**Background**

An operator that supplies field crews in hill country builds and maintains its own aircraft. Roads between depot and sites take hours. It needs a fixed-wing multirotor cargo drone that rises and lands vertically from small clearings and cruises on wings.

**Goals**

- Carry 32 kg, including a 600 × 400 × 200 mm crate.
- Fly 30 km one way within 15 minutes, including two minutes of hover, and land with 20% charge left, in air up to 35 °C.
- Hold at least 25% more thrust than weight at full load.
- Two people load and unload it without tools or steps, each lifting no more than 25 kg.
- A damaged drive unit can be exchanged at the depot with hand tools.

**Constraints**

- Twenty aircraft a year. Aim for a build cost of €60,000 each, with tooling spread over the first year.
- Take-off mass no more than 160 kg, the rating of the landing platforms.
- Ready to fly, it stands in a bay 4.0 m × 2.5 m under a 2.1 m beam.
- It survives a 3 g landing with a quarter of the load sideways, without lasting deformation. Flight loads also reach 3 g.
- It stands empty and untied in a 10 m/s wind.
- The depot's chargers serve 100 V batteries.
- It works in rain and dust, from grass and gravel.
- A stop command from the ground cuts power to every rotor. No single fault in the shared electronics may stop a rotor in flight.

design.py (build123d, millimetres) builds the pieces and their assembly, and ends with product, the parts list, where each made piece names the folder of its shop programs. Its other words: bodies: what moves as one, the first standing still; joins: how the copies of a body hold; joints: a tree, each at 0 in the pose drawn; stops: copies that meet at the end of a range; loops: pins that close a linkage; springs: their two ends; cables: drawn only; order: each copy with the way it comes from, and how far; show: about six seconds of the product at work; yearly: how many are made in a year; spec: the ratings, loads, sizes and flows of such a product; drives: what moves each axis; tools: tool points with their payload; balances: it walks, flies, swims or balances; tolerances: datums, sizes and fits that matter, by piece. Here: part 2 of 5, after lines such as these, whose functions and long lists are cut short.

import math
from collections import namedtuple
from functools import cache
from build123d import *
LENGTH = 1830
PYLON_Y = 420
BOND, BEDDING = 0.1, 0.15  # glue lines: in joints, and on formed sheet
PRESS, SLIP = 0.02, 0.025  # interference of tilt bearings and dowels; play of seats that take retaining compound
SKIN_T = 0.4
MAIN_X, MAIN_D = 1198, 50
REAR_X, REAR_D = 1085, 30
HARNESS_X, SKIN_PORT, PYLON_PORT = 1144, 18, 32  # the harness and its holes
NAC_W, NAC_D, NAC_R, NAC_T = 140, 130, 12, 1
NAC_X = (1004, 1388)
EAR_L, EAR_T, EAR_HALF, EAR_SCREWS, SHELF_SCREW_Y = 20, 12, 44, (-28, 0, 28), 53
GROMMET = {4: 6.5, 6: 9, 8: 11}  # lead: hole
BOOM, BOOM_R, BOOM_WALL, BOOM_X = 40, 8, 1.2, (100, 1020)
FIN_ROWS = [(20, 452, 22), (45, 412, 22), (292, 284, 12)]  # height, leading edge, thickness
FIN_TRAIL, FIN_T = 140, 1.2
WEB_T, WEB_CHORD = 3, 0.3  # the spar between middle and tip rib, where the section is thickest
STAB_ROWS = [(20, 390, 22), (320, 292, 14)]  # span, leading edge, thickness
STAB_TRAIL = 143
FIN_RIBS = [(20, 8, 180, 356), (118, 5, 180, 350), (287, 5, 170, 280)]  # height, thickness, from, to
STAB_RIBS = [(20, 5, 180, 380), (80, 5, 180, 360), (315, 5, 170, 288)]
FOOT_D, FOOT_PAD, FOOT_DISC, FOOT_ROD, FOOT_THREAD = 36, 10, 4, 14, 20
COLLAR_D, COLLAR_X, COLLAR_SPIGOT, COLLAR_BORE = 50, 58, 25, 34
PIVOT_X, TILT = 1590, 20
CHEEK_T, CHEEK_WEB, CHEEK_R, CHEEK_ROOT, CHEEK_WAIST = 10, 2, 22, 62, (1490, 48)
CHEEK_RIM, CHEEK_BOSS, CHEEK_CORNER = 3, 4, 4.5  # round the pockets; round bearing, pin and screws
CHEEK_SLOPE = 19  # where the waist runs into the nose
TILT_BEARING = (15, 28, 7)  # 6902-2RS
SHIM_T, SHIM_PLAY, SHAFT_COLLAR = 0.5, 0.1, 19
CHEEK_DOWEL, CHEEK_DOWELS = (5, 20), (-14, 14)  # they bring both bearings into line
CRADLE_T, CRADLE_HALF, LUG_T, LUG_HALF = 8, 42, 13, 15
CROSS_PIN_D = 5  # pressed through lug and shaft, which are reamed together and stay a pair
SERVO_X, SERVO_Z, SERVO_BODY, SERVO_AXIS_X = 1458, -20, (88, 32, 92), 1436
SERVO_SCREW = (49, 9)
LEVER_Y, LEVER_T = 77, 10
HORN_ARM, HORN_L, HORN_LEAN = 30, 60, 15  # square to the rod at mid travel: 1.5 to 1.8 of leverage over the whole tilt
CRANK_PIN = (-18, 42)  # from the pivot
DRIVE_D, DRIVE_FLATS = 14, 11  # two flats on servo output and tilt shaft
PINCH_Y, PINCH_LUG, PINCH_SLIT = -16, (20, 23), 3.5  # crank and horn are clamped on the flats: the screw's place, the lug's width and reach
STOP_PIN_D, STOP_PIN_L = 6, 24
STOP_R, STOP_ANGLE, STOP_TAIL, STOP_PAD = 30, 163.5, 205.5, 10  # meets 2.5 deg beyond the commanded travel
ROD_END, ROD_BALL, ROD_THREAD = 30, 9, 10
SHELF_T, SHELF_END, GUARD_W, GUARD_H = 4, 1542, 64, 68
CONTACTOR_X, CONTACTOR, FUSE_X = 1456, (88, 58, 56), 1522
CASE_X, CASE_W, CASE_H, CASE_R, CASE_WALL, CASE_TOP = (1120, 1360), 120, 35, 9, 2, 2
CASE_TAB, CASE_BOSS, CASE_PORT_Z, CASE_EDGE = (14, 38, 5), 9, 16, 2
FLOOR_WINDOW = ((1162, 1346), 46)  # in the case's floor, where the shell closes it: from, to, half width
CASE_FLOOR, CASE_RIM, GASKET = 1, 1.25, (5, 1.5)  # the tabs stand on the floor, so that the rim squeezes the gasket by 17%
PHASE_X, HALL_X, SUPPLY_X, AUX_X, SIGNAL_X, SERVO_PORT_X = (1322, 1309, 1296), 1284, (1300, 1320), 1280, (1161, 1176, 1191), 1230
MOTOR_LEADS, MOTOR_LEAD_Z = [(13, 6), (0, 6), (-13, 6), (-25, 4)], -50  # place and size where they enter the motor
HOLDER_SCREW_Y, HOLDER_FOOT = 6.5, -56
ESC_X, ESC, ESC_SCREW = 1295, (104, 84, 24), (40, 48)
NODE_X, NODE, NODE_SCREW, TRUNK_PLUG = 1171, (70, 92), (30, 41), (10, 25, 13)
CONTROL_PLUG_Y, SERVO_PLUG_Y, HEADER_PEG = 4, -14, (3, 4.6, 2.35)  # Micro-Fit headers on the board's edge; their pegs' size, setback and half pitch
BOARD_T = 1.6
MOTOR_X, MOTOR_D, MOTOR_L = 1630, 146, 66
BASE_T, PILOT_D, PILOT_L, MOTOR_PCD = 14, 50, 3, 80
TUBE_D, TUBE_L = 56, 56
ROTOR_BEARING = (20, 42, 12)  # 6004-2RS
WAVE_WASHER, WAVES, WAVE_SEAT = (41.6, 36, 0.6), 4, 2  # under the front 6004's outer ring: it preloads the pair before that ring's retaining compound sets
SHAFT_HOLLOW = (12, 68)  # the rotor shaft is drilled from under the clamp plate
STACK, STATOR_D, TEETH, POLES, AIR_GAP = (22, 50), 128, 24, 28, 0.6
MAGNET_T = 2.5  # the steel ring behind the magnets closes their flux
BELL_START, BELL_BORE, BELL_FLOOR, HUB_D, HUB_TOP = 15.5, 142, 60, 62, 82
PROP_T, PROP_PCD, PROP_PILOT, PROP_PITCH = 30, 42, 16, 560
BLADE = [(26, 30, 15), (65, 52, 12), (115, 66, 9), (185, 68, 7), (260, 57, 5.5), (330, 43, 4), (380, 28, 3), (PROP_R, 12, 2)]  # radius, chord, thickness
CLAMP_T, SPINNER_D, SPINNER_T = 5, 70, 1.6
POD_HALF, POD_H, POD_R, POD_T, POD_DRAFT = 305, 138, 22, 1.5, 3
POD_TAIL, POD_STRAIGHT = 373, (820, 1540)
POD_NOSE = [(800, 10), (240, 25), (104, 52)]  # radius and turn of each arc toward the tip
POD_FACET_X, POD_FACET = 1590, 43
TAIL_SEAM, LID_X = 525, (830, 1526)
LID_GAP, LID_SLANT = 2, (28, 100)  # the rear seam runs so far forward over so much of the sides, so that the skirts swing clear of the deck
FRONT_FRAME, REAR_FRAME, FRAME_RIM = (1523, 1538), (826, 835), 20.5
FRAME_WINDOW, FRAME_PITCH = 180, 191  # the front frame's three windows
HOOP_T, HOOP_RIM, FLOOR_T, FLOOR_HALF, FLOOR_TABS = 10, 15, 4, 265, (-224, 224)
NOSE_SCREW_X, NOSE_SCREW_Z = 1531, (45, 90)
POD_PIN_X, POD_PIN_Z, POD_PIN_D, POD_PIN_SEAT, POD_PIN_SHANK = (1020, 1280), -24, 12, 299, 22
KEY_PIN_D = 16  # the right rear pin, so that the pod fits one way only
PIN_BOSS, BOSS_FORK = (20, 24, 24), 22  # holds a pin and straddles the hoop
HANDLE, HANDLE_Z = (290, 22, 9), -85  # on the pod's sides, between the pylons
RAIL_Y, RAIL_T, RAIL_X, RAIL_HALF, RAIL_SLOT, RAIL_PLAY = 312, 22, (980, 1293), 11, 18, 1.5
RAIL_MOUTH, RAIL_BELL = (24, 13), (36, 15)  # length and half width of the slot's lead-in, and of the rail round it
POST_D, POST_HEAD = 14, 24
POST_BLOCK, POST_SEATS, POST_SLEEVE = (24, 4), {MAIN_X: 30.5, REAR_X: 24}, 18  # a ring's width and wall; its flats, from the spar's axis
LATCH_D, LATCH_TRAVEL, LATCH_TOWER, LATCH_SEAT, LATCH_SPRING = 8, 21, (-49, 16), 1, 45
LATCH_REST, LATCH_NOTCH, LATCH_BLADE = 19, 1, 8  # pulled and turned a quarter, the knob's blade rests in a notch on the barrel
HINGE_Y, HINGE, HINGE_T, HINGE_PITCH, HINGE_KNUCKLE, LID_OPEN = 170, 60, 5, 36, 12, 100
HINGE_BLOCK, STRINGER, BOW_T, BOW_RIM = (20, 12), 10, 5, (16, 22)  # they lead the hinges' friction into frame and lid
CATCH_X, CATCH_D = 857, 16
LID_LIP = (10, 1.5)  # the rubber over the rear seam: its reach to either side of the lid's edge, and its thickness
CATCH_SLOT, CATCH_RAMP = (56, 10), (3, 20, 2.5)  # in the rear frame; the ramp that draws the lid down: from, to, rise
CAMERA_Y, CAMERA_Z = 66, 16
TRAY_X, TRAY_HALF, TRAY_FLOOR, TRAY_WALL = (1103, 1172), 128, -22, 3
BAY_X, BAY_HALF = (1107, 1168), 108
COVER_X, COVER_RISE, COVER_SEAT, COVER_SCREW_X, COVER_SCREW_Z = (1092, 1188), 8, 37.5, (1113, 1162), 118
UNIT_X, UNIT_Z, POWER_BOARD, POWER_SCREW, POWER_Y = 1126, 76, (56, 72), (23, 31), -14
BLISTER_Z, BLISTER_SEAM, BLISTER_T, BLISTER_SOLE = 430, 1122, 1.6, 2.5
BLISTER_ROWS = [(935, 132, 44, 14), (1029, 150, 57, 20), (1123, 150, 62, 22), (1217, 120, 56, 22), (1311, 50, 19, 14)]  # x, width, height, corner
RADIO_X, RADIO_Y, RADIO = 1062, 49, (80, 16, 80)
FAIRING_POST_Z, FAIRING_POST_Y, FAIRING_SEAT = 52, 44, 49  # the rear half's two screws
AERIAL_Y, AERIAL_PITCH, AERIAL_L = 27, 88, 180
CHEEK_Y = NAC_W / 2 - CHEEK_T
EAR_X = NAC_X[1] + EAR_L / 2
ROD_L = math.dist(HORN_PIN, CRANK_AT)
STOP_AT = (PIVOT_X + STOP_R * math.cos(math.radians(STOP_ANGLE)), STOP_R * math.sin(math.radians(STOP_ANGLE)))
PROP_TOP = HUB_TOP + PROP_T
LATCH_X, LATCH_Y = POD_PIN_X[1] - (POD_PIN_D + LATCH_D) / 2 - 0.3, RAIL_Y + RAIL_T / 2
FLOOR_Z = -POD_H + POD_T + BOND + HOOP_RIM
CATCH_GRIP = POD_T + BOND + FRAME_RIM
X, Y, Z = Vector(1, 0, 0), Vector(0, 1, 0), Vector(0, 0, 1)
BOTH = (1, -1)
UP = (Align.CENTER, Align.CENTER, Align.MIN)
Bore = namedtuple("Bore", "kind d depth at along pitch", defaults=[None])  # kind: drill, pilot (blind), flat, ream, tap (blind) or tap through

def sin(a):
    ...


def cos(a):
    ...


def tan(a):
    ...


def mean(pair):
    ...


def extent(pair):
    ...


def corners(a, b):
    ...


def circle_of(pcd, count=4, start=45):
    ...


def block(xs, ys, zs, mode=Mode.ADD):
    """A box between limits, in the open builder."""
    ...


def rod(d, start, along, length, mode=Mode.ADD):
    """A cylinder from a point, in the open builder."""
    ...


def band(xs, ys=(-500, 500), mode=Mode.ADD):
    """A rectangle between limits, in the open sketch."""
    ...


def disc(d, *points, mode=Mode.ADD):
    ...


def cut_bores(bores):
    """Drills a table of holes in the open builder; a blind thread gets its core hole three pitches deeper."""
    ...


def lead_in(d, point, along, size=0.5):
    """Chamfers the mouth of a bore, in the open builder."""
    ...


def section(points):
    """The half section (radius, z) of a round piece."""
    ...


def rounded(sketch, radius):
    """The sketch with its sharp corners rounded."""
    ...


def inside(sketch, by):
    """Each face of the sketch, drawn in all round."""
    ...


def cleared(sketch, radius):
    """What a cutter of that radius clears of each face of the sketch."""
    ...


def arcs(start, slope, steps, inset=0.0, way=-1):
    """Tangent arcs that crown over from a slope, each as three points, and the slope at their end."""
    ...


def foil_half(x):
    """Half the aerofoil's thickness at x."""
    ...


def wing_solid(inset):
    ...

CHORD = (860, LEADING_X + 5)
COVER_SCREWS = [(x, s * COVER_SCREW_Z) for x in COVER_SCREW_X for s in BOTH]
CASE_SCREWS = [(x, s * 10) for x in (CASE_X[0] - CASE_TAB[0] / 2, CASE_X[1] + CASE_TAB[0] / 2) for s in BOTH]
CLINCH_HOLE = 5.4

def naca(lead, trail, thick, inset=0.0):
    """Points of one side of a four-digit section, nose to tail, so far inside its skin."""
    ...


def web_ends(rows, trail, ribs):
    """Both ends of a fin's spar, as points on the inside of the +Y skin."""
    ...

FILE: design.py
def make_fin_web(*fin):
    """Lies in XY, from its root along X."""
    root, tip = web_ends(*fin)
    length = math.hypot(tip.X - root.X, tip.Z - root.Z)
    with BuildPart() as web:
        with BuildSketch():
            Polygon((0, -root.Y), (length, -tip.Y), (length, tip.Y), (0, root.Y), align=None)
        extrude(amount=WEB_T / 2, both=True)
    return web.part


FIN, SIDE_FIN = (FIN_ROWS, FIN_TRAIL, FIN_RIBS), (STAB_ROWS, STAB_TRAIL, STAB_RIBS)


def make_pin(d, length):
    with BuildPart() as pin:
        Cylinder(d / 2, length, align=UP)
    return pin.part


SPIGOT = BOOM - 2 * BOOM_WALL - 2 * BOND
COLLAR_L = BOOM_X[0] - COLLAR_X
COLLAR = [(FOOT_ROD / 2, 0), (COLLAR_D / 2 - 3, 0), (COLLAR_D / 2, 3), (COLLAR_D / 2, COLLAR_L + COLLAR_SPIGOT), (COLLAR_BORE / 2, COLLAR_L + COLLAR_SPIGOT), (COLLAR_BORE / 2, FOOT_THREAD), (FOOT_ROD / 2, FOOT_THREAD)]
FOOT_L = COLLAR_X + FOOT_THREAD - FOOT_PAD
FOOT = [(0, 0), (FOOT_D / 2, 0), (FOOT_D / 2, FOOT_DISC - 1), (FOOT_ROD / 2, FOOT_DISC + 3), (FOOT_ROD / 2, FOOT_L - 1.5), (FOOT_ROD / 2 - 1.5, FOOT_L), (0, FOOT_L)]


def make_foot_collar():
    with BuildPart() as collar:
        revolve(section(COLLAR), Axis.Z)
        with BuildSketch(Plane.XY.offset(COLLAR_L)):
            Circle(COLLAR_D)
            RectangleRounded(SPIGOT, SPIGOT, BOOM_R - BOOM_WALL, mode=Mode.SUBTRACT)
        extrude(amount=COLLAR_SPIGOT, mode=Mode.SUBTRACT)
    return collar.part


def make_turned(points, bores=(), relief=None):
    """A round piece from its half section; relief: the groove in which a thread runs out."""
    with BuildPart() as piece:
        revolve(section(points), Axis.Z)
        if relief:
            z0, z1, d = relief
            revolve(section([(d / 2, z0), (d, z0), (d, z1), (d / 2, z1)]), Axis.Z, mode=Mode.SUBTRACT)
        cut_bores(bores)
    return piece.part


def make_foot_pad():
    with BuildPart() as pad:
        Cylinder(FOOT_D / 2, FOOT_PAD, align=UP)
    return pad.part


# ================================================================ tilt head: cheeks and levers lie in XY (the levers' Y toward the outer edge)
SERVO_SCREWS = [(SERVO_X + x, SERVO_Z + z) for x, z in corners(*SERVO_SCREW)]


def cheek_bores(outboard, hand=1):
    bores = [Bore("drill", 5.5, CHEEK_T, (EAR_X, z, CHEEK_T), -Z) for z in EAR_SCREWS] + [Bore("ream", CHEEK_DOWEL[0] + 0.03, CHEEK_T, (EAR_X, z, CHEEK_T), -Z) for z in CHEEK_DOWELS]
    if outboard:
        bores += [Bore("tap through", 4, CHEEK_T, (x, -hand * z, CHEEK_T), -Z) for x, z in SERVO_SCREWS]
        bores += [Bore("ream", STOP_PIN_D - PRESS, CHEEK_T, (STOP_AT[0], -hand * STOP_AT[1], CHEEK_T), -Z)]
    return bores


def cheek_outline():
    nose = (PIVOT_X + CHEEK_R * sin(CHEEK_SLOPE), CHEEK_R * cos(CHEEK_SLOPE))
    with BuildSketch() as outline:
        with BuildLine():
            ThreePointArc((NAC_X[1], CHEEK_ROOT), CHEEK_WAIST, nose)
            mirror(about=Plane.XZ)
            ThreePointArc(nose, (PIVOT_X + CHEEK_R, 0), (nose[0], -nose[1]))
            Line((NAC_X[1], CHEEK_ROOT), (NAC_X[1], -CHEEK_ROOT))
        make_face()
    return outline.sketch


def cheek_pockets(outboard, hand):
    """They leave a rim, a rib from root to bearing, a face for the bulkhead's ear, and a frame for the servo."""
    frame = SERVO_BODY[1] / 2 + CHEEK_RIM
    with BuildSketch() as room:
        add(inside(cheek_outline(), CHEEK_RIM))
        band((NAC_X[1] + EAR_L, PIVOT_X - TILT_BEARING[1] / 2 - CHEEK_BOSS), mode=Mode.INTERSECT)
        band((NAC_X[1], PIVOT_X), (-CHEEK_RIM / 2, CHEEK_RIM / 2), Mode.SUBTRACT)
        if outboard:
            band((NAC_X[1], SERVO_X + SERVO_SCREW[0] + 2 + CHEEK_BOSS), (-hand * (SERVO_Z - frame), 0), Mode.SUBTRACT)
            band((SERVO_X, SERVO_X + SERVO_SCREW[0] + 2 + CHEEK_BOSS), (hand * CHEEK_ROOT, 0), Mode.SUBTRACT)
            band((STOP_AT[0] - STOP_PIN_D / 2 - CHEEK_BOSS, PIVOT_X), (-hand * CHEEK_ROOT, 0), Mode.SUBTRACT)
    return cleared(room.sketch, CHEEK_CORNER)


def make_cheek(outboard, hand=1):
    """Z runs from the inner face outward."""
    _, outer, wide = TILT_BEARING
    with BuildPart() as cheek:
        with BuildSketch():
            add(cheek_outline())
            if outboard:
                with Locations((SERVO_X, -hand * SERVO_Z)):
                    RectangleRounded(SERVO_BODY[0] + 0.4, SERVO_BODY[1] + 0.4, 4.2, mode=Mode.SUBTRACT)
            disc(outer - 3, (PIVOT_X, 0), mode=Mode.SUBTRACT)
        extrude(amount=CHEEK_T)
        extrude(cheek_pockets(outboard, hand), amount=CHEEK_T - CHEEK_WEB, dir=Z, mode=Mode.SUBTRACT)
        rod(outer - PRESS, (PIVOT_X, 0, 0), Z, wide, Mode.SUBTRACT)
        lead_in(outer, (PIVOT_X, 0, 0), Z)
        cut_bores(cheek_bores(outboard, hand))
    return cheek.part


CRADLE_Y = CHEEK_Y - SHIM_T - SHIM_PLAY
LUG_Y = CRADLE_Y - LUG_T / 2
CRADLE_FACE, PILOT_BORE = MOTOR_X - PIVOT_X, PILOT_D + 0.04
CRADLE_BORES = ([Bore("drill", 6.6, CRADLE_T, (CRADLE_FACE - CRADLE_T, y, z), X) for y, z in circle_of(MOTOR_PCD)]
                + [Bore("ream", TILT_BEARING[0], 2 * CRADLE_Y, (0, CRADLE_Y, 0), -Y)] + [Bore("ream", CROSS_PIN_D - PRESS, 2 * LUG_HALF, (0, s * LUG_Y, LUG_HALF), -Z) for s in BOTH]
                + [Bore("tap", 3, 9.5, (CRADLE_FACE - CRADLE_T / 2, s * HOLDER_SCREW_Y, 3 - CRADLE_HALF), Z) for s in BOTH])


def make_cradle():
    """Carries the motor; its origin is on the tilt axis."""
    with BuildPart() as cradle:
        with BuildSketch(Plane.YZ.offset(CRADLE_FACE - CRADLE_T)) as plate:
            side = [(CRADLE_Y, LUG_HALF + 4), (CRADLE_HALF - 8, CRADLE_HALF - 3)]
            Polygon(*side, *[(-y, z) for y, z in side[::-1]], *[(-y, -z) for y, z in side], *[(y, -z) for y, z in side[::-1]], align=None)
            fillet(plate.vertices(), 6)
            Circle(PILOT_BORE / 2, mode=Mode.SUBTRACT)
        extrude(amount=CRADLE_T)
        for s in BOTH:
            block((-LUG_HALF, CRADLE_FACE - CRADLE_T), (s * (CRADLE_Y - LUG_T), s * CRADLE_Y), (-LUG_HALF, LUG_HALF))
        lead_in(PILOT_BORE, (CRADLE_FACE, 0, 0), -X)
        cut_bores(CRADLE_BORES)
    return cradle.part


def make_lead_holder():
    """The motor's leads are potted in it, so that they flex in their loop and not at the windings; it is unscrewed with the motor"""
    with BuildPart() as holder:
        with BuildSketch(Plane.YZ.offset(CRADLE_FACE - CRADLE_T / 2)) as face:
            band((MOTOR_LEADS[-1][0] - 5, MOTOR_LEADS[0][0] + 6), (HOLDER_FOOT, 3 - CRADLE_HALF))
            fillet(face.vertices().group_by(Axis.Y)[0], 4)
            for y, d in MOTOR_LEADS:
                disc(d + 0.5, (y, MOTOR_LEAD_Z), mode=Mode.SUBTRACT)
        extrude(amount=CRADLE_T / 2 - 0.5, both=True)
        for s in BOTH:
            rod(3.4, (CRADLE_FACE - CRADLE_T / 2, s * HOLDER_SCREW_Y, HOLDER_FOOT), Z, CRADLE_HALF, Mode.SUBTRACT)
    return holder.part


SHAFT_R, SHAFT_END = (TILT_BEARING[0] - SLIP) / 2, LEVER_Y + LEVER_T - 0.5
SHOULDER_Y = CHEEK_Y + TILT_BEARING[2]  # stops on the outboard bearing's inner ring
TILT_SHAFT = [(0, -NAC_W / 2), (SHAFT_R - 0.8, -NAC_W / 2), (SHAFT_R, -NAC_W / 2 + 0.8), (SHAFT_R, SHOULDER_Y), (SHAFT_COLLAR / 2, SHOULDER_Y), (SHAFT_COLLAR / 2, LEVER_Y),
              (DRIVE_D / 2, LEVER_Y), (DRIVE_D / 2, SHAFT_END - 0.5), (DRIVE_D / 2 - 0.5, SHAFT_END), (0, SHAFT_END)]
TILT_SHAFT_BORES = [Bore("tap", 5, 13, (0, 0, SHAFT_END), -Z)] + [Bore("ream", CROSS_PIN_D - PRESS, 2 * SHAFT_R, (0, SHAFT_R, s * LUG_Y), -Y) for s in BOTH]


def make_tilt_shaft():
    with BuildPart() as shaft:
        revolve(section(TILT_SHAFT), Axis.Z)
        for s in BOTH:
            block((s * DRIVE_FLATS / 2, s * DRIVE_D), (-DRIVE_D, DRIVE_D), (LEVER_Y, SHAFT_END), Mode.SUBTRACT)
        cut_bores(TILT_SHAFT_BORES)
    return shaft.part


def drive_hole():
    """The two-flat hole, and the slit that lets its flats close."""
    with BuildSketch() as hole:
        Circle(DRIVE_D / 2 + 0.03)
        Rectangle(DRIVE_FLATS + 0.06, 2 * DRIVE_D, mode=Mode.INTERSECT)
        band((-PINCH_SLIT / 2, PINCH_SLIT / 2), (-PINCH_LUG[1] - 1, 0))
    return hole.sketch


def pinch_lug():
    with BuildSketch() as lug:
        band((-PINCH_LUG[0] / 2, PINCH_LUG[0] / 2), (-PINCH_LUG[1], 0))
        fillet(lug.vertices().group_by(Axis.Y)[0], 2)
    return lug.sketch


PINCH_JAW = (PINCH_LUG[0] - PINCH_SLIT) / 2
PINCH_BORES = [Bore("drill", 5.5, PINCH_JAW, (PINCH_LUG[0] / 2, PINCH_Y, 0), -X), Bore("tap through", 5, PINCH_JAW, (-PINCH_SLIT / 2, PINCH_Y, 0), -X)]
CRANK_BORES = [Bore("tap through", 6, LEVER_T, (*CRANK_PIN, LEVER_T / 2), -Z)]
HORN_BORES = [Bore("tap through", 6, LEVER_T, (0, HORN_ARM, LEVER_T / 2), -Z)] + [Bore("drill", 5, LEVER_T, (0, y, LEVER_T / 2), -Z) for y in (HORN_ARM + 11, HORN_ARM + 22)]


def make_crank():
    with BuildPart() as crank:
        with BuildSketch() as plan:
            Circle(14)
            SlotCenterPoint((CRANK_PIN[0] / 2, CRANK_PIN[1] / 2), CRANK_PIN, 18)
            SlotCenterPoint((STOP_R / 2 * cos(STOP_TAIL), STOP_R / 2 * sin(STOP_TAIL)), (STOP_R * cos(STOP_TAIL), STOP_R * sin(STOP_TAIL)), 10)
            add(pinch_lug())
            fillet([v for v in plan.vertices() if abs(Vector(v).length - 14) < 0.01 and v.X < 13], 4.2)
            fillet(plan.vertices().sort_by_distance((-PINCH_LUG[0] / 2, PINCH_Y / 2, 0))[0], 1.75)
            add(drive_hole(), mode=Mode.SUBTRACT)
        extrude(amount=LEVER_T / 2, both=True)
        cut_bores(CRANK_BORES + PINCH_BORES)
    return crank.part


def make_horn():
    with BuildPart() as horn:
        with BuildSketch():
            with BuildLine():
                ThreePointArc((-12, 1), (0, -12), (12, 1))
                ThreePointArc((6, HORN_L - 5.5), (0, HORN_L), (-6, HORN_L - 5.5))
                Line((12, 1), (6, HORN_L - 5.5))
                Line((-12, 1), (-6, HORN_L - 5.5))
            make_face()
            add(pinch_lug())
            add(drive_hole(), mode=Mode.SUBTRACT)
        extrude(amount=LEVER_T / 2, both=True)
        cut_bores(HORN_BORES + PINCH_BORES)
    return horn.part


PUSH_L = round(ROD_L - 2 * (ROD_END - ROD_THREAD))
PUSH_ROD = [(0, 0), (2.3, 0), (3, 0.7), (3, PUSH_L - 0.7), (2.3, PUSH_L), (0, PUSH_L)]


CONTACTOR_SCREWS = [(CONTACTOR_X + s * 34, s * -34) for s in BOTH]
FUSE_SCREWS = [(FUSE_X + 10, s * 22) for s in BOTH]
SHELF_X, SHELF_HALF, SHELF_BEND = NAC_X[1] + 1.5, CHEEK_Y - 0.5, SHELF_T
SHELF_HOLES = [(EAR_X, s * SHELF_SCREW_Y, 5.5) for s in BOTH] + [(x, y, CLINCH_HOLE) for x, y in CONTACTOR_SCREWS + FUSE_SCREWS]


def shelf_plan():
    with BuildSketch() as plan:
        Polygon((SHELF_X, -SHELF_HALF), (EAR_X + 14, -SHELF_HALF), (EAR_X + 34, -44), (SHELF_END, -44), (SHELF_END, 44), (EAR_X + 34, 44), (EAR_X + 14, SHELF_HALF), (SHELF_X, SHELF_HALF), align=None)
        fillet(plan.vertices(), 3)
        band((SHELF_X - 1, SHELF_X + SHELF_T + SHELF_BEND + 2), (-GUARD_W / 2 - 3, GUARD_W / 2 + 3), Mode.SUBTRACT)  # bend reliefs
        band((SHELF_X + SHELF_T + SHELF_BEND, EAR_X + 4), (-GUARD_W / 2, GUARD_W / 2))
        for x, y, d in SHELF_HOLES:
            disc(d, (x, y), mode=Mode.SUBTRACT)
    return plan.sketch


def make_shelf():
    """Carries contactor and fuse; its guard shields the terminals."""
    with BuildPart() as shelf:
        extrude(shelf_plan(), amount=SHELF_T, dir=Z)
        with BuildSketch(Plane.XZ):
            with Locations((SHELF_X + 100, 100)):
                RectangleRounded(200, 200, SHELF_BEND + SHELF_T)
                RectangleRounded(200 - 2 * SHELF_T, 200 - 2 * SHELF_T, SHELF_BEND, mode=Mode.SUBTRACT)
            band((SHELF_X, SHELF_X + SHELF_T + SHELF_BEND), (0, GUARD_H), Mode.INTERSECT)
        extrude(amount=GUARD_W / 2, both=True)
    return shelf.part


ESC_SCREWS = [(ESC_X + x, y) for x, y in corners(*ESC_SCREW)]
NODE_SCREWS = [(NODE_X + x, y) for x, y in corners(*NODE_SCREW)]
BOSS_Z = CASE_H - CASE_TOP - CASE_BOSS


def case_ports(hand):
    """x, side and lead size of each cable port."""
    inner = [(x, 6) for x in PHASE_X] + [(HALL_X, 4), (SERVO_PORT_X, 4)]
    outer = [(x, 8) for x in SUPPLY_X] + [(x, 4) for x in (*SIGNAL_X, AUX_X)]
    return [(x, s, d) for ports, s in ((inner, hand), (outer, -hand)) for x, d in ports]

CASE_BORES = [Bore("tap", 3, 7.5, (x, y, BOSS_Z), Z) for x, y in ESC_SCREWS + NODE_SCREWS] + [Bore("drill", 4.5, CASE_TAB[2], (x, y, 0), Z) for x, y in CASE_SCREWS]


def case_outline(inset=0.0):
    with BuildSketch() as outline:
        with Locations((mean(CASE_X), 0)):
            RectangleRounded(extent(CASE_X) - 2 * inset, CASE_W - 2 * inset, CASE_R - inset)
    return outline.sketch


def case_foot():
    with BuildSketch() as foot:
        with Locations((mean(CASE_X), 0)):
            RectangleRounded(extent(CASE_X) + 2 * CASE_TAB[0], CASE_TAB[1], 4)
        add(case_outline())
        fillet([v for v in foot.vertices() if abs(abs(v.Y) - CASE_TAB[1] / 2) < 0.01 and CASE_X[0] - 0.01 < v.X < CASE_X[1] + 0.01], CASE_R - CASE_WALL)
    return foot.sketch


def case_body():
    """The motor controller's heat sink, Z out from its floor."""
    with BuildPart() as case:
        extrude(case_outline(), amount=CASE_H, dir=Z)
        chamfer(case.edges().group_by(Axis.Z)[-1], CASE_EDGE)
        extrude(case_foot(), amount=CASE_TAB[2], dir=Z)
        block((CASE_X[0] - 0.5, CASE_X[1] + 0.5), (-CASE_W, CASE_W), (0, CASE_RIM), Mode.SUBTRACT)
        for lugs, deep in (([], BOSS_Z), (ESC_SCREWS + NODE_SCREWS, CASE_H - CASE_TOP)):
            with BuildSketch() as room:
                add(case_outline(CASE_WALL))
                for x, y in lugs:
                    SlotCenterPoint((x, math.copysign(CASE_W / 2, y)), (x, y), 8, mode=Mode.SUBTRACT)
                if lugs:
                    fillet([v for v in room.vertices() if abs(v.Y) > CASE_W / 2 - CASE_WALL - 0.01 and abs(v.X - mean(CASE_X)) < extent(CASE_X) / 2 - CASE_R - 1], CASE_R - CASE_WALL)
            extrude(amount=deep, mode=Mode.SUBTRACT)
        cut_bores(CASE_BORES)
    return case.part


def make_controller_case(hand):
    """Its ports are open toward the floor, so that each lead goes in with its plug and grommet on."""
    with BuildPart() as case:
        add(case_body())
        for x, s, d in case_ports(hand):
            block((x - GROMMET[d] / 2, x + GROMMET[d] / 2), (s * (CASE_W / 2 - CASE_WALL - 1), s * CASE_W), (0, CASE_PORT_Z + GROMMET[d] / 2), Mode.SUBTRACT)
    return case.part


def make_case_floor():
    """Bedded on the shell, it carries the gasket over the shell's round corners."""
    with BuildPart() as floor:
        with BuildSketch():
            add(case_foot())
            disc(4.5, *CASE_SCREWS, mode=Mode.SUBTRACT)
            with Locations((HARNESS_X, 0)):
                RectangleRounded(TRUNK_PLUG[0] + 3, TRUNK_PLUG[1] + 3, 1.5, mode=Mode.SUBTRACT)
            with Locations((mean(FLOOR_WINDOW[0]), 0)):
                RectangleRounded(extent(FLOOR_WINDOW[0]), 2 * FLOOR_WINDOW[1], CASE_R, mode=Mode.SUBTRACT)
        extrude(amount=-CASE_FLOOR)
    return floor.part


def make_case_gasket():
    with BuildPart() as gasket:
        with BuildSketch():
            add(case_outline())
            add(case_outline(GASKET[0]), mode=Mode.SUBTRACT)
        extrude(amount=GASKET[1])
    return gasket.part


NODE_PEGS = [(NODE[0] / 2 - HEADER_PEG[1], y) for y in (CONTROL_PLUG_Y + HEADER_PEG[2], CONTROL_PLUG_Y - HEADER_PEG[2], SERVO_PLUG_Y)]


def make_board(size, screws, pegs=()):
    with BuildPart() as board:
        with BuildSketch():
            Rectangle(*size)
            disc(3.2, *corners(*screws), mode=Mode.SUBTRACT)
            for peg in pegs:
                disc(HEADER_PEG[0], peg, mode=Mode.SUBTRACT)
        extrude(amount=BOARD_T)
    return board.part


# ================================================================ motor, propeller and spinner
BORE_R, SEAT_R, BEARING_W = ROTOR_BEARING[0] / 2, (ROTOR_BEARING[1] + SLIP) / 2, ROTOR_BEARING[2]
WAVE_Z = TUBE_L - BEARING_W - WAVE_SEAT
MOTOR_BASE = [(SEAT_R + 0.5, -PILOT_L), (PILOT_D / 2 - 0.5, -PILOT_L), (PILOT_D / 2, -PILOT_L + 0.5), (PILOT_D / 2, 0), (MOTOR_D / 2 - 2, 0), (MOTOR_D / 2, 2), (MOTOR_D / 2, BASE_T), (TUBE_D / 2 + 3, BASE_T),
              (TUBE_D / 2 + 3, STACK[0]), (TUBE_D / 2 - SLIP, STACK[0]), (TUBE_D / 2 - SLIP, TUBE_L - 0.8), (TUBE_D / 2 - 0.8, TUBE_L), (SEAT_R + 0.5, TUBE_L), (SEAT_R, TUBE_L - 0.5), (SEAT_R, WAVE_Z),
              (SEAT_R - 2, WAVE_Z), (SEAT_R - 2, BEARING_W - PILOT_L), (SEAT_R, BEARING_W - PILOT_L), (SEAT_R, 0.5 - PILOT_L)]
MOTOR_BASE_BORES = [Bore("tap through", 6, BASE_T, (x, y, 0), Z) for x, y in circle_of(MOTOR_PCD)]
SHAFT_HEAD = (26, 4)
BELL = [(BELL_BORE / 2 + 0.55, BELL_START), (MOTOR_D / 2, BELL_START), (MOTOR_D / 2, MOTOR_L - 2), (MOTOR_D / 2 - 2, MOTOR_L), (HUB_D / 2, MOTOR_L), (HUB_D / 2, HUB_TOP - 0.5), (HUB_D / 2 - 0.5, HUB_TOP),
        (SHAFT_HEAD[0] / 2 + 0.2, HUB_TOP), (SHAFT_HEAD[0] / 2 + 0.2, HUB_TOP - SHAFT_HEAD[1] - 0.2), (BORE_R + 0.5, HUB_TOP - SHAFT_HEAD[1] - 0.2), (BORE_R + 0.01, HUB_TOP - SHAFT_HEAD[1] - 0.7), (BORE_R + 0.01, BELL_FLOOR),
        (BELL_BORE / 2 - 1.5, BELL_FLOOR), (BELL_BORE / 2 - 1.5, STACK[1] + 1), (BELL_BORE / 2 + 0.05, STACK[1] + 1), (BELL_BORE / 2 + 0.05, BELL_START + 0.5)]
BELL_BORES = [Bore("tap", 6, 13, (x, y, HUB_TOP), -Z) for x, y in circle_of(PROP_PCD)]
SHAFT_FOOT, SHAFT_NECK = 0.3 - PILOT_L, HUB_TOP - SHAFT_HEAD[1] - 0.2
ROTOR_SHAFT = [(0, SHAFT_FOOT), (BORE_R - 0.8, SHAFT_FOOT), (BORE_R, SHAFT_FOOT + 0.8), (BORE_R, SHAFT_NECK), (SHAFT_HEAD[0] / 2, SHAFT_NECK), (SHAFT_HEAD[0] / 2, SHAFT_NECK + SHAFT_HEAD[1]),
               (PROP_PILOT / 2 - 0.02, SHAFT_NECK + SHAFT_HEAD[1]), (PROP_PILOT / 2 - 0.02, HUB_TOP + 14), (PROP_PILOT / 2 - 1, HUB_TOP + 15), (0, HUB_TOP + 15)]
ROTOR_SHAFT_BORES = [Bore("tap", 8, 17, (0, 0, SHAFT_FOOT), Z), Bore("pilot", *SHAFT_HOLLOW, (0, 0, ROTOR_SHAFT[-1][1]), -Z)]
SLEEVE_L, SPACER_L = TUBE_L + PILOT_L - 2 * BEARING_W, BELL_FLOOR - TUBE_L
CLAMP_BOSS = 12
CLAMP = [(2.5, -4), (PROP_PILOT / 2 - 0.6, -4), (PROP_PILOT / 2 - 0.1, -3.5), (PROP_PILOT / 2 - 0.1, 0), (SPINNER_D / 2, 0), (SPINNER_D / 2, CLAMP_T - 2), (SPINNER_D / 2 - SPINNER_T - 0.2, CLAMP_T - 2),
         (SPINNER_D / 2 - SPINNER_T - 0.2, CLAMP_T - 0.5), (SPINNER_D / 2 - SPINNER_T - 0.7, CLAMP_T), (7, CLAMP_T), (7, CLAMP_BOSS), (2.5, CLAMP_BOSS)]
CLAMP_BORES = [Bore("drill", 6.6, CLAMP_T, (x, y, CLAMP_T), -Z) for x, y in circle_of(PROP_PCD)]
SPINNER_L, SPINNER_SEAT = LENGTH - MOTOR_X - PROP_TOP, 50


def sleeve(length):
    return [(BORE_R + 0.1, 0), (BORE_R + 2.5, 0), (BORE_R + 2.5, length), (BORE_R + 0.1, length)]


def vents(inner, outer, spokes, spoke, start):
    with BuildSketch() as holes:
        Circle(outer / 2)
        Circle(inner / 2, mode=Mode.SUBTRACT)
        with PolarLocations(outer / 4, spokes, start):
            Rectangle(outer / 2 + 2, spoke, mode=Mode.SUBTRACT)
    return rounded(holes.sketch, 6.5)


def make_motor_base():
    with BuildPart() as base:
        revolve(section(MOTOR_BASE), Axis.Z)
        extrude(vents(TUBE_D + 10, MOTOR_D - 8, 4, 12, 45), amount=BASE_T, dir=Z, mode=Mode.SUBTRACT)
        cut_bores(MOTOR_BASE_BORES)
    return base.part


def make_motor_bell():
    with BuildPart() as bell:
        revolve(section(BELL), Axis.Z)
        extrude(Pos(0, 0, BELL_FLOOR) * vents(HUB_D + 10, MOTOR_D - 14, 6, 10, 0), amount=MOTOR_L - BELL_FLOOR, dir=Z, mode=Mode.SUBTRACT)
        cut_bores(BELL_BORES)
    return bell.part


def stator_iron():
    with BuildSketch(Plane.XY.offset(STACK[0])) as iron:
        Circle(STATOR_D / 2)
        Circle(STATOR_D / 2 - 3, mode=Mode.SUBTRACT)
        with PolarLocations(STATOR_D / 2, TEETH, 180 / TEETH):
            Rectangle(10, 3, mode=Mode.SUBTRACT)
        with PolarLocations(STATOR_D / 2 - 15, TEETH):
            Rectangle(27, 5.5)
        Circle(TUBE_D / 2 + 10)
        Circle(TUBE_D / 2, mode=Mode.SUBTRACT)
    return iron.sketch


def make_stator():
    """Toothed stack with its coils."""
    with BuildPart() as stator:
        extrude(stator_iron(), amount=extent(STACK), dir=Z)
        with Locations((0, 0, mean(STACK))), PolarLocations(STATOR_D / 2 - 14.5, TEETH):
            Box(22, 9.4, extent(STACK) + 10)
    return stator.part


def make_magnet_ring():
    with BuildPart() as ring:
        with BuildSketch(Plane.XY.offset(STACK[0] - 1)):
            Circle(BELL_BORE / 2)
            Circle(STATOR_D / 2 + AIR_GAP, mode=Mode.SUBTRACT)
            with PolarLocations(STATOR_D / 2, POLES):
                Rectangle(2 * (AIR_GAP + MAGNET_T), 3, mode=Mode.SUBTRACT)
        extrude(amount=extent(STACK) + 2)
    return ring.part


def make_propeller(hand):
    with BuildPart() as propeller:
        with BuildSketch():
            Circle(HUB_D / 2)
            Rectangle(2 * BLADE[0][0], HUB_D + 2, mode=Mode.INTERSECT)
            disc(PROP_PILOT, (0, 0), mode=Mode.SUBTRACT)
            disc(6.4, *circle_of(PROP_PCD), mode=Mode.SUBTRACT)
        extrude(amount=PROP_T / 2, both=True)
        for s in BOTH:
            for r, chord, thick in BLADE:
                pitch = min(math.degrees(math.atan(PROP_PITCH / (2 * math.pi * r))), 18 + r / 6)
                side = naca(0.45 * chord, -0.55 * chord, thick)[::2]
                with BuildSketch(Plane((s * r, 0, 0), x_dir=s * (hand * cos(pitch) * Y) + sin(pitch) * Z, z_dir=s * X)):
                    with BuildLine():
                        Spline(*side)
                        Spline(*[(x, -y) for x, y in side])
                        Line(side[-1], (side[-1][0], -side[-1][1]))
                    make_face()
            loft()
    return propeller.part


def make_spinner():
    foot = CLAMP_T - 2
    with BuildPart() as spinner:
        with BuildSketch(Plane.XZ):
            with Locations((0, foot)):
                Ellipse(SPINNER_D / 2, SPINNER_L - foot + 1)
                Ellipse(SPINNER_D / 2 - SPINNER_T, SPINNER_L - foot - 2, mode=Mode.SUBTRACT)
            band((0, SPINNER_D), (foot, SPINNER_L), Mode.INTERSECT)
            band((0, 7), (CLAMP_BOSS, SPINNER_L - 3))
            band((0, 2.75), (0, SPINNER_L), Mode.SUBTRACT)
            band((0, 4.75), (SPINNER_SEAT, SPINNER_L + 1), Mode.SUBTRACT)
        revolve(axis=Axis.Z)
    return spinner.part


# ================================================================ pod, about the parting plane
@cache
def pod_core():
    """What lies one edge radius inside the skin; the skin is rolled over it."""
    tail_r = (extent((POD_TAIL, POD_STRAIGHT[0])) ** 2 + POD_H**2) / (2 * POD_H)
    tail = arcs((POD_STRAIGHT[0], POD_H), 0, [(tail_r, 39)], POD_R)[0][0]
    nose, slope = arcs((POD_STRAIGHT[1], POD_H), 0, POD_NOSE, POD_R, 1)
    low, half = tail[-1][1], POD_HALF - POD_R / cos(POD_DRAFT)
    tip = (nose[-1][-1][0] + (low - nose[-1][-1][1]) / tan(slope), low)
    corner = POD_FACET_X - POD_R * tan(POD_FACET / 2)
    with BuildPart() as core:
        with BuildSketch(Plane.XZ):
            with BuildLine():
                for bow in (tail, *nose):
                    ThreePointArc(*bow)
                Line(tail[0], nose[0][0])
                Polyline(nose[-1][-1], tip, tail[-1])
            make_face()
        extrude(amount=2 * POD_HALF, both=True)
        for s in BOTH:
            for turn in (0, POD_FACET):
                split(bisect_by=Plane((corner, s * half, 0), z_dir=(sin(turn) * cos(POD_DRAFT), s * cos(turn) * cos(POD_DRAFT), sin(POD_DRAFT))), keep=Keep.BOTTOM)
    return core.part


@cache
def pod_body(inset):
    with BuildPart() as body:
        add(pod_core())
        offset(amount=POD_R - inset, kind=Kind.ARC)
    return body.part


def pod_shell(xs):
    with BuildPart() as shell:
        add(pod_body(0))
        block(xs, (-400, 400), (BEDDING / 2, 200), Mode.INTERSECT)
        add(pod_body(POD_T), mode=Mode.SUBTRACT)
    return shell.part


def pod_side(z):
    return POD_HALF - abs(z) * tan(POD_DRAFT)


POD_NOSE_X = pod_body(0).bounding_box().max.X
NOSE_SCREWS = [(Vector(NOSE_SCREW_X, s * pod_side(z), t * z), Vector(0, s * cos(POD_DRAFT), t * sin(POD_DRAFT))) for t in BOTH for z in NOSE_SCREW_Z for s in BOTH]
HANDLE_SCREWS = [(Vector(x, s * pod_side(HANDLE_Z), HANDLE_Z), Vector(0, s * cos(POD_DRAFT), -sin(POD_DRAFT))) for s in BOTH for x in POD_PIN_X]
HINGE_SCREWS = [[(LID_X[1] + side * HINGE_PITCH / 2, s * HINGE_Y + t * HINGE_PITCH / 2) for s in BOTH for t in BOTH] for side in BOTH]
CAMERA_X = max(v.X for v in (pod_body(0) & Edge.make_line((1700, CAMERA_Y, CAMERA_Z - 10), (1900, CAMERA_Y, CAMERA_Z - 10))).vertices()) + 0.1
RIM_BORES = [Bore("drill", 3.4, 4, p, -n) for p, n in NOSE_SCREWS[:4]]
TUB_BORES = (RIM_BORES + [Bore("drill", 21, 6, (x, s * pod_side(POD_PIN_Z), -POD_PIN_Z), -s * Y) for x in POD_PIN_X for s in BOTH]
             + [Bore("drill", 5.5, 4, (p.X, p.Y, -p.Z), (0, -n.Y, n.Z)) for p, n in HANDLE_SCREWS])
NOSE_BORES = (RIM_BORES + [Bore("drill", 5.5, 4, (x, y, POD_H), -Z) for x, y in HINGE_SCREWS[0]]
              + [Bore("drill", 12.1, 8, (CAMERA_X, s * CAMERA_Y, CAMERA_Z), -X) for s in BOTH])
LID_BORES = [Bore("drill", 5.5, 4, (x, y, POD_H), -Z) for x, y in HINGE_SCREWS[1]] + [Bore("drill", CATCH_D + 0.25, 4, (CATCH_X, 0, POD_H), -Z)]
POD_SHELLS = {"tub": ((POD_TAIL - 5, POD_NOSE_X + 5), TUB_BORES), "nose": ((LID_X[1] + 0.5, POD_NOSE_X + 5), NOSE_BORES), "lid": ((LID_X[0] + LID_GAP, LID_X[1] - 0.5), LID_BORES),
              "deck": ((TAIL_SEAM + BOND, LID_X[0] + LID_SLANT[0]), []), "tail": ((POD_TAIL - 5, TAIL_SEAM - BOND), [])}


def lid_seam(which):
    """The rear seam's line (x, z) on the lid or the deck, from the top to the parting."""
    x = LID_X[0] + LID_GAP * (which == "lid")
    return [(x, POD_H + 1), (x, LID_SLANT[1]), (x + LID_SLANT[0], 0)]


def make_pod_shell(which):
    xs, bores = POD_SHELLS[which]
    with BuildPart() as shell:
        add(pod_shell(xs))
        if which in ("lid", "deck"):
            beyond = LID_X[0] + (-50 if which == "lid" else 50)
            with BuildSketch(Plane.XZ):
                Polygon(*lid_seam(which), (beyond, 0), (beyond, POD_H + 1), align=None)
            extrude(amount=POD_HALF + 1, both=True, mode=Mode.SUBTRACT)
        cut_bores(bores)
    return shell.part


def pod_section(inset):
    w, h = POD_HALF - inset / cos(POD_DRAFT), POD_H - inset
    with BuildSketch() as cut:
        top = w - h * tan(POD_DRAFT)
        Polygon((w, 0), (top, h), (-top, h), (-w, 0), (-top, -h), (top, -h), align=None)
        fillet([v for v in cut.vertices() if abs(v.Y) > 1], max(POD_R - inset, 8))
    return cut.sketch


def pod_rim(outer, inner, xs):
    """A strip over the pod's upper half, between two insets."""
    with BuildPart() as strip:
        with BuildSketch(Plane.YZ.offset(xs[0])):
            add(pod_section(outer))
            add(pod_section(inner), mode=Mode.SUBTRACT)
            band((-400, 400), (BEDDING / 2, 200), Mode.INTERSECT)
        extrude(amount=extent(xs))
    return strip.part


def make_nose_seal():
    """Fills the lid's front seam; drawn as the shut lid squeezes it."""
    return pod_rim(0, POD_T, (LID_X[1] - 0.5, LID_X[1] + 0.5 - BOND))


def make_lid_lip():
    """Bonded to the lid, it laps the deck over the rear seam."""
    reach, thick = LID_LIP
    (x0, top), *rest = lid_seam("lid")
    edge = [(x0, top + thick), *rest]
    with BuildPart() as lip:
        add(pod_rim(-BEDDING - thick, -BEDDING, (LID_X[0] - 50, LID_X[0] + 80)))
        with BuildSketch(Plane.XZ):
            Polygon(*[(x + reach, z) for x, z in edge], *[(x - reach, z) for x, z in edge[::-1]], align=None)
        extrude(amount=POD_HALF + 10, both=True, mode=Mode.INTERSECT)
    return lip.part


FRONT_FRAME_BORES = [Bore("pilot", 2.3, 13, (p.Y - n.Y * (POD_T + BOND), p.Z - n.Z * (POD_T + BOND), NOSE_SCREW_X - FRONT_FRAME[0]), (-n.Y, -n.Z, 0)) for p, n in NOSE_SCREWS]


def make_front_frame():
    """Lies in XY: Y is the pod's height."""
    with BuildPart() as frame:
        with BuildSketch():
            add(pod_section(POD_T + BOND))
            sill_to_head = (FLOOR_Z + FLOOR_T, POD_H - CATCH_GRIP)
            with Locations((0, mean(sill_to_head))), GridLocations(FRAME_PITCH, 1, 3, 1):
                RectangleRounded(FRAME_WINDOW, extent(sill_to_head), 20, mode=Mode.SUBTRACT)
            for y in FLOOR_TABS:
                band((y - 25.1, y + 25.1), (FLOOR_Z - BOND, 0), Mode.SUBTRACT)
        extrude(amount=extent(FRONT_FRAME))
        cut_bores(FRONT_FRAME_BORES)
    return frame.part


def make_rear_frame():
    """A closed wall, for the cargo stands on it in hover; it lies as the front frame does."""
    (wide, high), (flat, run, rise), keeper = CATCH_SLOT, CATCH_RAMP, POD_H - CATCH_GRIP
    side = [(flat, keeper), (run, keeper + rise), (wide / 2, keeper + rise), (wide / 2, keeper - high)]
    with BuildPart() as frame:
        with BuildSketch():
            add(pod_section(POD_T + BOND))
            Polygon(*side[::-1], *[(-x, y) for x, y in side], align=None, mode=Mode.SUBTRACT)
            for y in FLOOR_TABS:
                band((y - 25.1, y + 25.1), (FLOOR_Z - BOND, FLOOR_Z + high), Mode.SUBTRACT)
        extrude(amount=extent(REAR_FRAME))
    return frame.part


HOOP_TOP, BOSS_Y = POD_PIN_Z - PIN_BOSS[2] / 2 - BOND, POD_PIN_SEAT - PIN_BOSS[1] / 2
FORK_PIN_Z = HOOP_TOP - BOSS_FORK / 2
HOOP_BORES = ([Bore("ream", 6.03, HOOP_T, (s * BOSS_Y, FORK_PIN_Z, HOOP_T / 2), -Z) for s in BOTH]
              + [Bore("tap", 5, 15, (p.Y - n.Y * (POD_T + BOND), p.Z - n.Z * (POD_T + BOND), 0), (-n.Y, -n.Z, 0)) for p, n in HANDLE_SCREWS[::2]])


def make_hoop():
    """Takes the cargo's weight from the floor to the pins and the handles."""
    with BuildPart() as hoop:
        with BuildSketch():
            add(pod_section(POD_T + BOND))
            band((-POD_HALF, POD_HALF), (HOOP_TOP, POD_H), Mode.SUBTRACT)
            with Locations((0, FLOOR_Z + 100)):
                RectangleRounded(2 * (POD_PIN_SEAT - PIN_BOSS[1]), 200, 8, mode=Mode.SUBTRACT)
        extrude(amount=HOOP_T / 2, both=True)
        cut_bores(HOOP_BORES)
    return hoop.part


PIN_BOSS_BORES = [Bore("ream", POD_PIN_D + 0.03, PIN_BOSS[1], (0, PIN_BOSS[1] / 2, 0), -Y), Bore("ream", 6 - PRESS, PIN_BOSS[0], (PIN_BOSS[0] / 2, 0, FORK_PIN_Z - POD_PIN_Z), -X)]


def make_pin_boss():
    """Its origin is on the pin's axis."""
    thick, wide, high = PIN_BOSS
    with BuildPart() as boss:
        with BuildSketch(Plane.XZ):
            band((-thick / 2, thick / 2), (-high / 2 - BOSS_FORK, high / 2))
            band((-HOOP_T / 2 - BOND, HOOP_T / 2 + BOND), (-high / 2 - BOSS_FORK, -high / 2), Mode.SUBTRACT)
        extrude(amount=wide / 2, both=True)
        cut_bores(PIN_BOSS_BORES)
    return boss.part


def make_pod_floor():
    with BuildPart() as floor:
        with BuildSketch():
            band((REAR_FRAME[1] + BOND, FRONT_FRAME[0] - BOND), (-FLOOR_HALF, FLOOR_HALF))
            for y in FLOOR_TABS:
                band((REAR_FRAME[0], FRONT_FRAME[1]), (y - 25, y + 25))
            with Locations((mean(LID_X), 0)), GridLocations(250, 2 * FLOOR_HALF - 60, 3, 2):  # for 25 mm straps
                SlotOverall(34, 7, mode=Mode.SUBTRACT)
        extrude(amount=FLOOR_T)
    return floor.part


PIN_OUT = RAIL_Y + RAIL_SLOT - 2 - POD_PIN_SEAT
PIN_COLLAR = RAIL_Y - RAIL_PLAY - POD_PIN_SEAT


def pod_pin(d):
    shank = POD_PIN_D / 2 - 0.01
    return [(0, -POD_PIN_SHANK), (shank - 0.5, -POD_PIN_SHANK), (shank, 0.5 - POD_PIN_SHANK), (shank, 0), (10, 0), (10, PIN_COLLAR - 1), (9, PIN_COLLAR),
            (d / 2, PIN_COLLAR), (d / 2, PIN_OUT - 2.5), (d / 2 - 1, PIN_OUT), (0, PIN_OUT)]


# a post's head lies on its block's outer flat and its sleeve on the inner one, which sets the rail's place
POST_FOOT = RAIL_Y + RAIL_T - 2
FRONT_POST_L, REAR_POST_L = (PYLON_Y + POST_SEATS[x] + BOND - POST_FOOT for x in (MAIN_X, REAR_X))
POST_L = PYLON_Y + round(foil_half(REAR_X + POST_HEAD / 2) + BOND, 1) - POST_FOOT
POST_SLEEVE_L = {x: PYLON_Y - seat - BOND - RAIL_Y - RAIL_T for x, seat in POST_SEATS.items()}
POST_END = [(0, 0), (POST_D / 2 - 0.5, 0), (POST_D / 2, 0.5)]
REAR_POST = POST_END + [(POST_D / 2, REAR_POST_L), (POST_SLEEVE / 2, REAR_POST_L), (POST_SLEEVE / 2, POST_L), (POST_HEAD / 2, POST_L), (POST_HEAD / 2, POST_L + 2), (POST_HEAD / 2 - 5, POST_L + 7), (0, POST_L + 7)]
FRONT_POST = POST_END + [(POST_D / 2, FRONT_POST_L), (POST_SLEEVE / 2, FRONT_POST_L), (POST_SLEEVE / 2, FRONT_POST_L + 2.5), (POST_SLEEVE / 2 - 0.5, FRONT_POST_L + 3), (0, FRONT_POST_L + 3)]
POST_BORES = [Bore("tap", 8, 17, (0, 0, 0), Z)]
SENSOR_TOP = POD_PIN_Z - POD_PIN_D / 2 - 6


def rail_bores(hand):
    top, y = LATCH_TOWER[1], hand * LATCH_Y
    return ([Bore("drill", 9, RAIL_T, (x, hand * RAIL_Y, 0), hand * Y) for x in (MAIN_X, REAR_X)]
            + [Bore("flat", 15, 9, (x, hand * RAIL_Y, 0), hand * Y) for x in (MAIN_X, REAR_X)]
            + [Bore("flat", POST_D + 0.25, 2, (x, hand * (RAIL_Y + RAIL_T), 0), -hand * Y) for x in (MAIN_X, REAR_X)]
            + [Bore("flat", 15, top - LATCH_SEAT, (LATCH_X, y, top), -Z), Bore("tap through", 16, 11, (LATCH_X, y, top), -Z), Bore("drill", LATCH_D + 0.1, LATCH_SEAT - SENSOR_TOP, (LATCH_X, y, LATCH_SEAT), -Z),
               Bore("tap through", 8, SENSOR_TOP - LATCH_TOWER[0], (LATCH_X, y, LATCH_TOWER[0]), Z, 1)])


def make_rail(hand):
    """The pod is raised until its front pin meets the slot's closed end; the latch bolt shuts the slot under that pin, and the rear pin only steadies the pod."""
    slot, (run, flare) = POD_PIN_D / 2 + 0.1, RAIL_MOUTH
    mouth, key_end = KEY_PIN_D / 2 + 0.1 if hand > 0 else slot, POD_PIN_X[0] + 4
    edge = [(RAIL_X[0] - 1, flare), (RAIL_X[0] + run, mouth), (key_end, mouth), (key_end + run / 2, slot)]
    with BuildPart() as rail:
        with BuildSketch(Plane.XZ.offset(-hand * RAIL_Y)) as side:
            (long, wide), x0 = RAIL_BELL, RAIL_X[0]
            flank = [(x0, wide), (x0 + long, wide), (x0 + long + run, RAIL_HALF), (RAIL_X[1], RAIL_HALF)]
            Polygon(*[(x, POD_PIN_Z - half) for x, half in flank], *[(x, POD_PIN_Z + half) for x, half in flank[::-1]], align=None)
            for x in (MAIN_X, REAR_X):
                band((x - 15, x + 15), (POD_PIN_Z, 15))
            band((LATCH_X - 15, RAIL_X[1]), LATCH_TOWER)
            fillet([v for v in side.vertices() if v.X > RAIL_X[0]], 4.5)
        extrude(amount=RAIL_T, dir=hand * Y)
        with BuildSketch(Plane.XZ.offset(-hand * RAIL_Y)):
            SlotCenterPoint((mean(POD_PIN_X), POD_PIN_Z), (POD_PIN_X[1] + 0.1, POD_PIN_Z), 2 * slot)
            Polygon(*[(x, POD_PIN_Z - half) for x, half in edge], *[(x, POD_PIN_Z + half) for x, half in edge[::-1]], align=None)
        extrude(amount=RAIL_SLOT, dir=hand * Y, mode=Mode.SUBTRACT)
        cut_bores(rail_bores(hand))
    return rail.part


LATCH_TIP, LATCH_COLLAR = SENSOR_TOP + 0.5, LATCH_SEAT + 4  # a blunt steel tip, 0.5 from a sensor that is sure of it to 1.4
BARREL_FOOT, BARREL_TOP = LATCH_TOWER[1] - 9, LATCH_COLLAR + LATCH_SPRING + 5
KNOB_Z, KNOB_THREAD = BARREL_TOP + 1, 10
PRONG_TOP = KNOB_Z + LATCH_REST + LATCH_NOTCH
BLADE_L, LATCH_SLOT = PRONG_TOP + 1 - KNOB_Z, LATCH_BLADE + 0.5
LATCH_BOLT = [(0, LATCH_TIP), (LATCH_D / 2 - 0.8, LATCH_TIP), (LATCH_D / 2, LATCH_TIP + 0.8), (LATCH_D / 2, LATCH_SEAT), (6, LATCH_SEAT), (6, LATCH_COLLAR), (3, LATCH_COLLAR), (3, KNOB_Z),
              (2, KNOB_Z), (2, KNOB_Z + KNOB_THREAD - 0.5), (1.5, KNOB_Z + KNOB_THREAD), (0, KNOB_Z + KNOB_THREAD)]
BOLT_RELIEF = (KNOB_Z, KNOB_Z + 1.5, 3)  # from, to, diameter
BARREL_RELIEF = (LATCH_TOWER[1] - 2, LATCH_TOWER[1], 14.6)  # from, to, diameter
LATCH_BARREL = [(6.1, BARREL_FOOT), (7.3, BARREL_FOOT), (8, BARREL_FOOT + 0.7), (8, LATCH_TOWER[1]), (10, LATCH_TOWER[1]), (10, PRONG_TOP - 0.5), (9.5, PRONG_TOP), (3.05, PRONG_TOP), (3.05, BARREL_TOP - 5),
                (5.25, BARREL_TOP - 5), (5.25, LATCH_COLLAR + LATCH_TRAVEL), (6.1, LATCH_COLLAR + LATCH_TRAVEL)]
LATCH_KNOB = [(0, 0), (9, 0), (9, BLADE_L), (12, BLADE_L), (12, BLADE_L + 9), (11, BLADE_L + 10), (0, BLADE_L + 10)]
KNOB_BORES = [Bore("tap", 4, KNOB_THREAD + 2, (0, 0, 0), Z)]
SPRING_OUTER, SPRING_WIRE = 9.6, 0.9


def make_latch_barrel():
    slot = (-LATCH_SLOT / 2, LATCH_SLOT / 2)
    with BuildPart() as barrel:
        add(make_turned(LATCH_BARREL, relief=BARREL_RELIEF))
        block((-15, 15), slot, (BARREL_TOP, PRONG_TOP), Mode.SUBTRACT)
        block(slot, (-15, 15), (PRONG_TOP - LATCH_NOTCH, PRONG_TOP), Mode.SUBTRACT)
    return barrel.part


def make_latch_knob():
    with BuildPart() as knob:
        add(make_turned(LATCH_KNOB, KNOB_BORES))
        for s in BOTH:
            block((-15, 15), (s * LATCH_BLADE / 2, s * 15), (0, BLADE_L), Mode.SUBTRACT)
    return knob.part


def make_ring(outer, inner, length):
    with BuildPart() as ring:
        Cylinder(outer / 2, length, align=UP)
        Cylinder(inner / 2, length, align=UP, mode=Mode.SUBTRACT)
    return ring.part


def make_panel(size, thick=1.5):
    with BuildPart() as panel:
        with BuildSketch():
            RectangleRounded(*size, 5)
        extrude(amount=thick)
    return panel.part


HINGE_BLOCK_BORES = [Bore("tap", 5, 11, (s * HINGE_PITCH / 2, 0, HINGE_BLOCK[1] / 2), -Y) for s in BOTH]
STRINGER_X = LID_X[1] - HINGE_PITCH / 2
STRINGER_BORES = [Bore("tap through", 5, STRINGER, (STRINGER_X, s * HINGE_PITCH / 2, 0), -Z) for s in BOTH]


def make_hinge_block():
    """Lies as the frames do."""
    with BuildPart() as piece:
        Box(HINGE, *HINGE_BLOCK, align=(Align.CENTER, Align.MAX, Align.MIN))
        cut_bores(HINGE_BLOCK_BORES)
    return piece.part


def make_stringer():
    with BuildPart() as stringer:
        with BuildSketch() as plan:
            band((STRINGER_X - 6, STRINGER_X + 6), (-HINGE / 2, HINGE / 2))
            band((POD_PIN_X[1] - 10, STRINGER_X), (-STRINGER / 2, STRINGER / 2))
            fillet(plan.vertices(), 3)
        extrude(amount=-STRINGER)
        cut_bores(STRINGER_BORES)
    return stringer.part


def make_lid_bow():
    """Lies as the frames do."""
    top = POD_H - POD_T
    with BuildPart() as bow:
        with BuildSketch():
            add(pod_section(POD_T + BOND))
            band((-POD_HALF, POD_HALF), (3, POD_H), Mode.INTERSECT)
            RectangleRounded(2 * (pod_side(top) - BOW_RIM[0]), 2 * (top - BOW_RIM[1]), 30, mode=Mode.SUBTRACT)
            for s in BOTH:
                band((s * HINGE_Y - STRINGER / 2 - BOND, s * HINGE_Y + STRINGER / 2 + BOND), (top - STRINGER - BOND, POD_H), Mode.SUBTRACT)
        extrude(amount=BOW_T / 2, both=True)
    return bow.part


CAM_T, CAM_SQUARE = 3, 8


def make_catch_cam():
    with BuildPart() as cam:
        with BuildSketch():
            SlotCenterPoint((-11, 0), (0, 0), 16)
            Rectangle(CAM_SQUARE + 0.2, CAM_SQUARE + 0.2, mode=Mode.SUBTRACT)
        extrude(amount=-CAM_T)
    return cam.part


# ================================================================ avionics and fairings, in the wing's frame
POWER_SCREWS = [(mean(TRAY_X) + x, z) for x, z in corners(*POWER_SCREW)]
TRAY_IN = TRAY_FLOOR + 2

def make_tray():
    with BuildPart() as tray:
        block(TRAY_X, (TRAY_FLOOR, 40), (-TRAY_HALF, TRAY_HALF))
        block((TRAY_X[0] + TRAY_WALL, TRAY_X[1] - TRAY_WALL), (TRAY_IN, 41), (TRAY_WALL - TRAY_HALF, TRAY_HALF - TRAY_WALL), Mode.SUBTRACT)
        for x, z in COVER_SCREWS:
            block((x - 7.5, x + 7.5), (17, 40), (z - 7.5, z + 7.5))
            rod(2.8, (x, 19, z), Y, 30, Mode.SUBTRACT)
        for x, z in POWER_SCREWS:
            rod(7, (x, TRAY_IN, z), Y, POWER_Y - TRAY_IN)
            rod(2.3, (x, TRAY_FLOOR, z), Y, 20, Mode.SUBTRACT)
        add(wing_solid(SKIN_T + BOND), mode=Mode.INTERSECT)
        for s in BOTH:  # cable windows
            block((TRAY_X[0] + 12, TRAY_X[1] - TRAY_WALL - 1), (-17, 14), (s * (TRAY_HALF - TRAY_WALL - 0.5), s * (TRAY_HALF + 1)), Mode.SUBTRACT)
        block((TRAY_X[0] - 1, TRAY_X[1] + 1), (8, 40), (-22, 22), Mode.SUBTRACT)
    return tray.part


def make_bay_cover():
    with BuildPart() as cover:
        with BuildSketch(Plane.XZ):
            with Locations((mean(COVER_X), 0)):
                RectangleRounded(extent(COVER_X), 2 * TRAY_HALF + 4, 14)
        extrude(amount=-60)
        add(wing_solid(-2.5), mode=Mode.INTERSECT)
        with BuildSketch(Plane.XZ.offset(-28)):
            with Locations((mean(BAY_X), 0)):
                RectangleRounded(extent(BAY_X) + 6, 2 * BAY_HALF - 10, 16)
        extrude(amount=-6 - COVER_RISE)
        fillet(cover.edges().group_by(Axis.Y)[-1], 5)
        with BuildSketch(Plane.XZ):
            with Locations((mean(BAY_X), 0)):
                RectangleRounded(extent(BAY_X) - 2, 2 * BAY_HALF - 18, 12)
        extrude(amount=-32 - COVER_RISE, mode=Mode.SUBTRACT)
        for x, z in COVER_SCREWS:
            rod(9, (x, 25, z), Y, COVER_SEAT - 25)
            rod(4, (x, 0, z), Y, 60, Mode.SUBTRACT)
        add(wing_solid(0), mode=Mode.SUBTRACT)
    return cover.part


def box_loft(rows, inset=0.0):
    with BuildPart() as body:
        for x, w, h, r in rows:
            with BuildSketch(Plane.YZ.offset(x)):
                RectangleRounded(2 * (h - inset), w - 2 * inset, r - inset)
        loft()
    return body.part


@cache
def radio_fairing():
    x0 = BLISTER_ROWS[0][0]
    with BuildPart() as fairing:
        add(box_loft(BLISTER_ROWS))
        with BuildPart(mode=Mode.SUBTRACT):
            add(box_loft(BLISTER_ROWS, BLISTER_T))
            block((x0 - 1, x0 + 5), (-99, 99), (-99, 99), Mode.SUBTRACT)
            for s in BOTH:  # ribs that carry the radio
                block((RADIO_X - RADIO[0] / 2, RADIO_X + RADIO[0] / 2), (RADIO_Y + BOND, 99), (s * 22, s * 30), Mode.SUBTRACT)
                rod(14, (RADIO_X, FAIRING_POST_Y, s * FAIRING_POST_Z), Y, 30, Mode.SUBTRACT)
        block(CHORD, (-99, 1), (-99, 99), Mode.SUBTRACT)
        add(wing_solid(-BOND), mode=Mode.SUBTRACT)
        for s in BOTH:
            rod(8.2, (x0 - 1, AERIAL_Y, s * AERIAL_PITCH / 2), X, 7, Mode.SUBTRACT)
            rod(4, (RADIO_X, FAIRING_POST_Y, s * FAIRING_POST_Z), Y, 30, Mode.SUBTRACT)
            rod(7.5, (RADIO_X, FAIRING_SEAT, s * FAIRING_POST_Z), Y, 30, Mode.SUBTRACT)
    return fairing.part
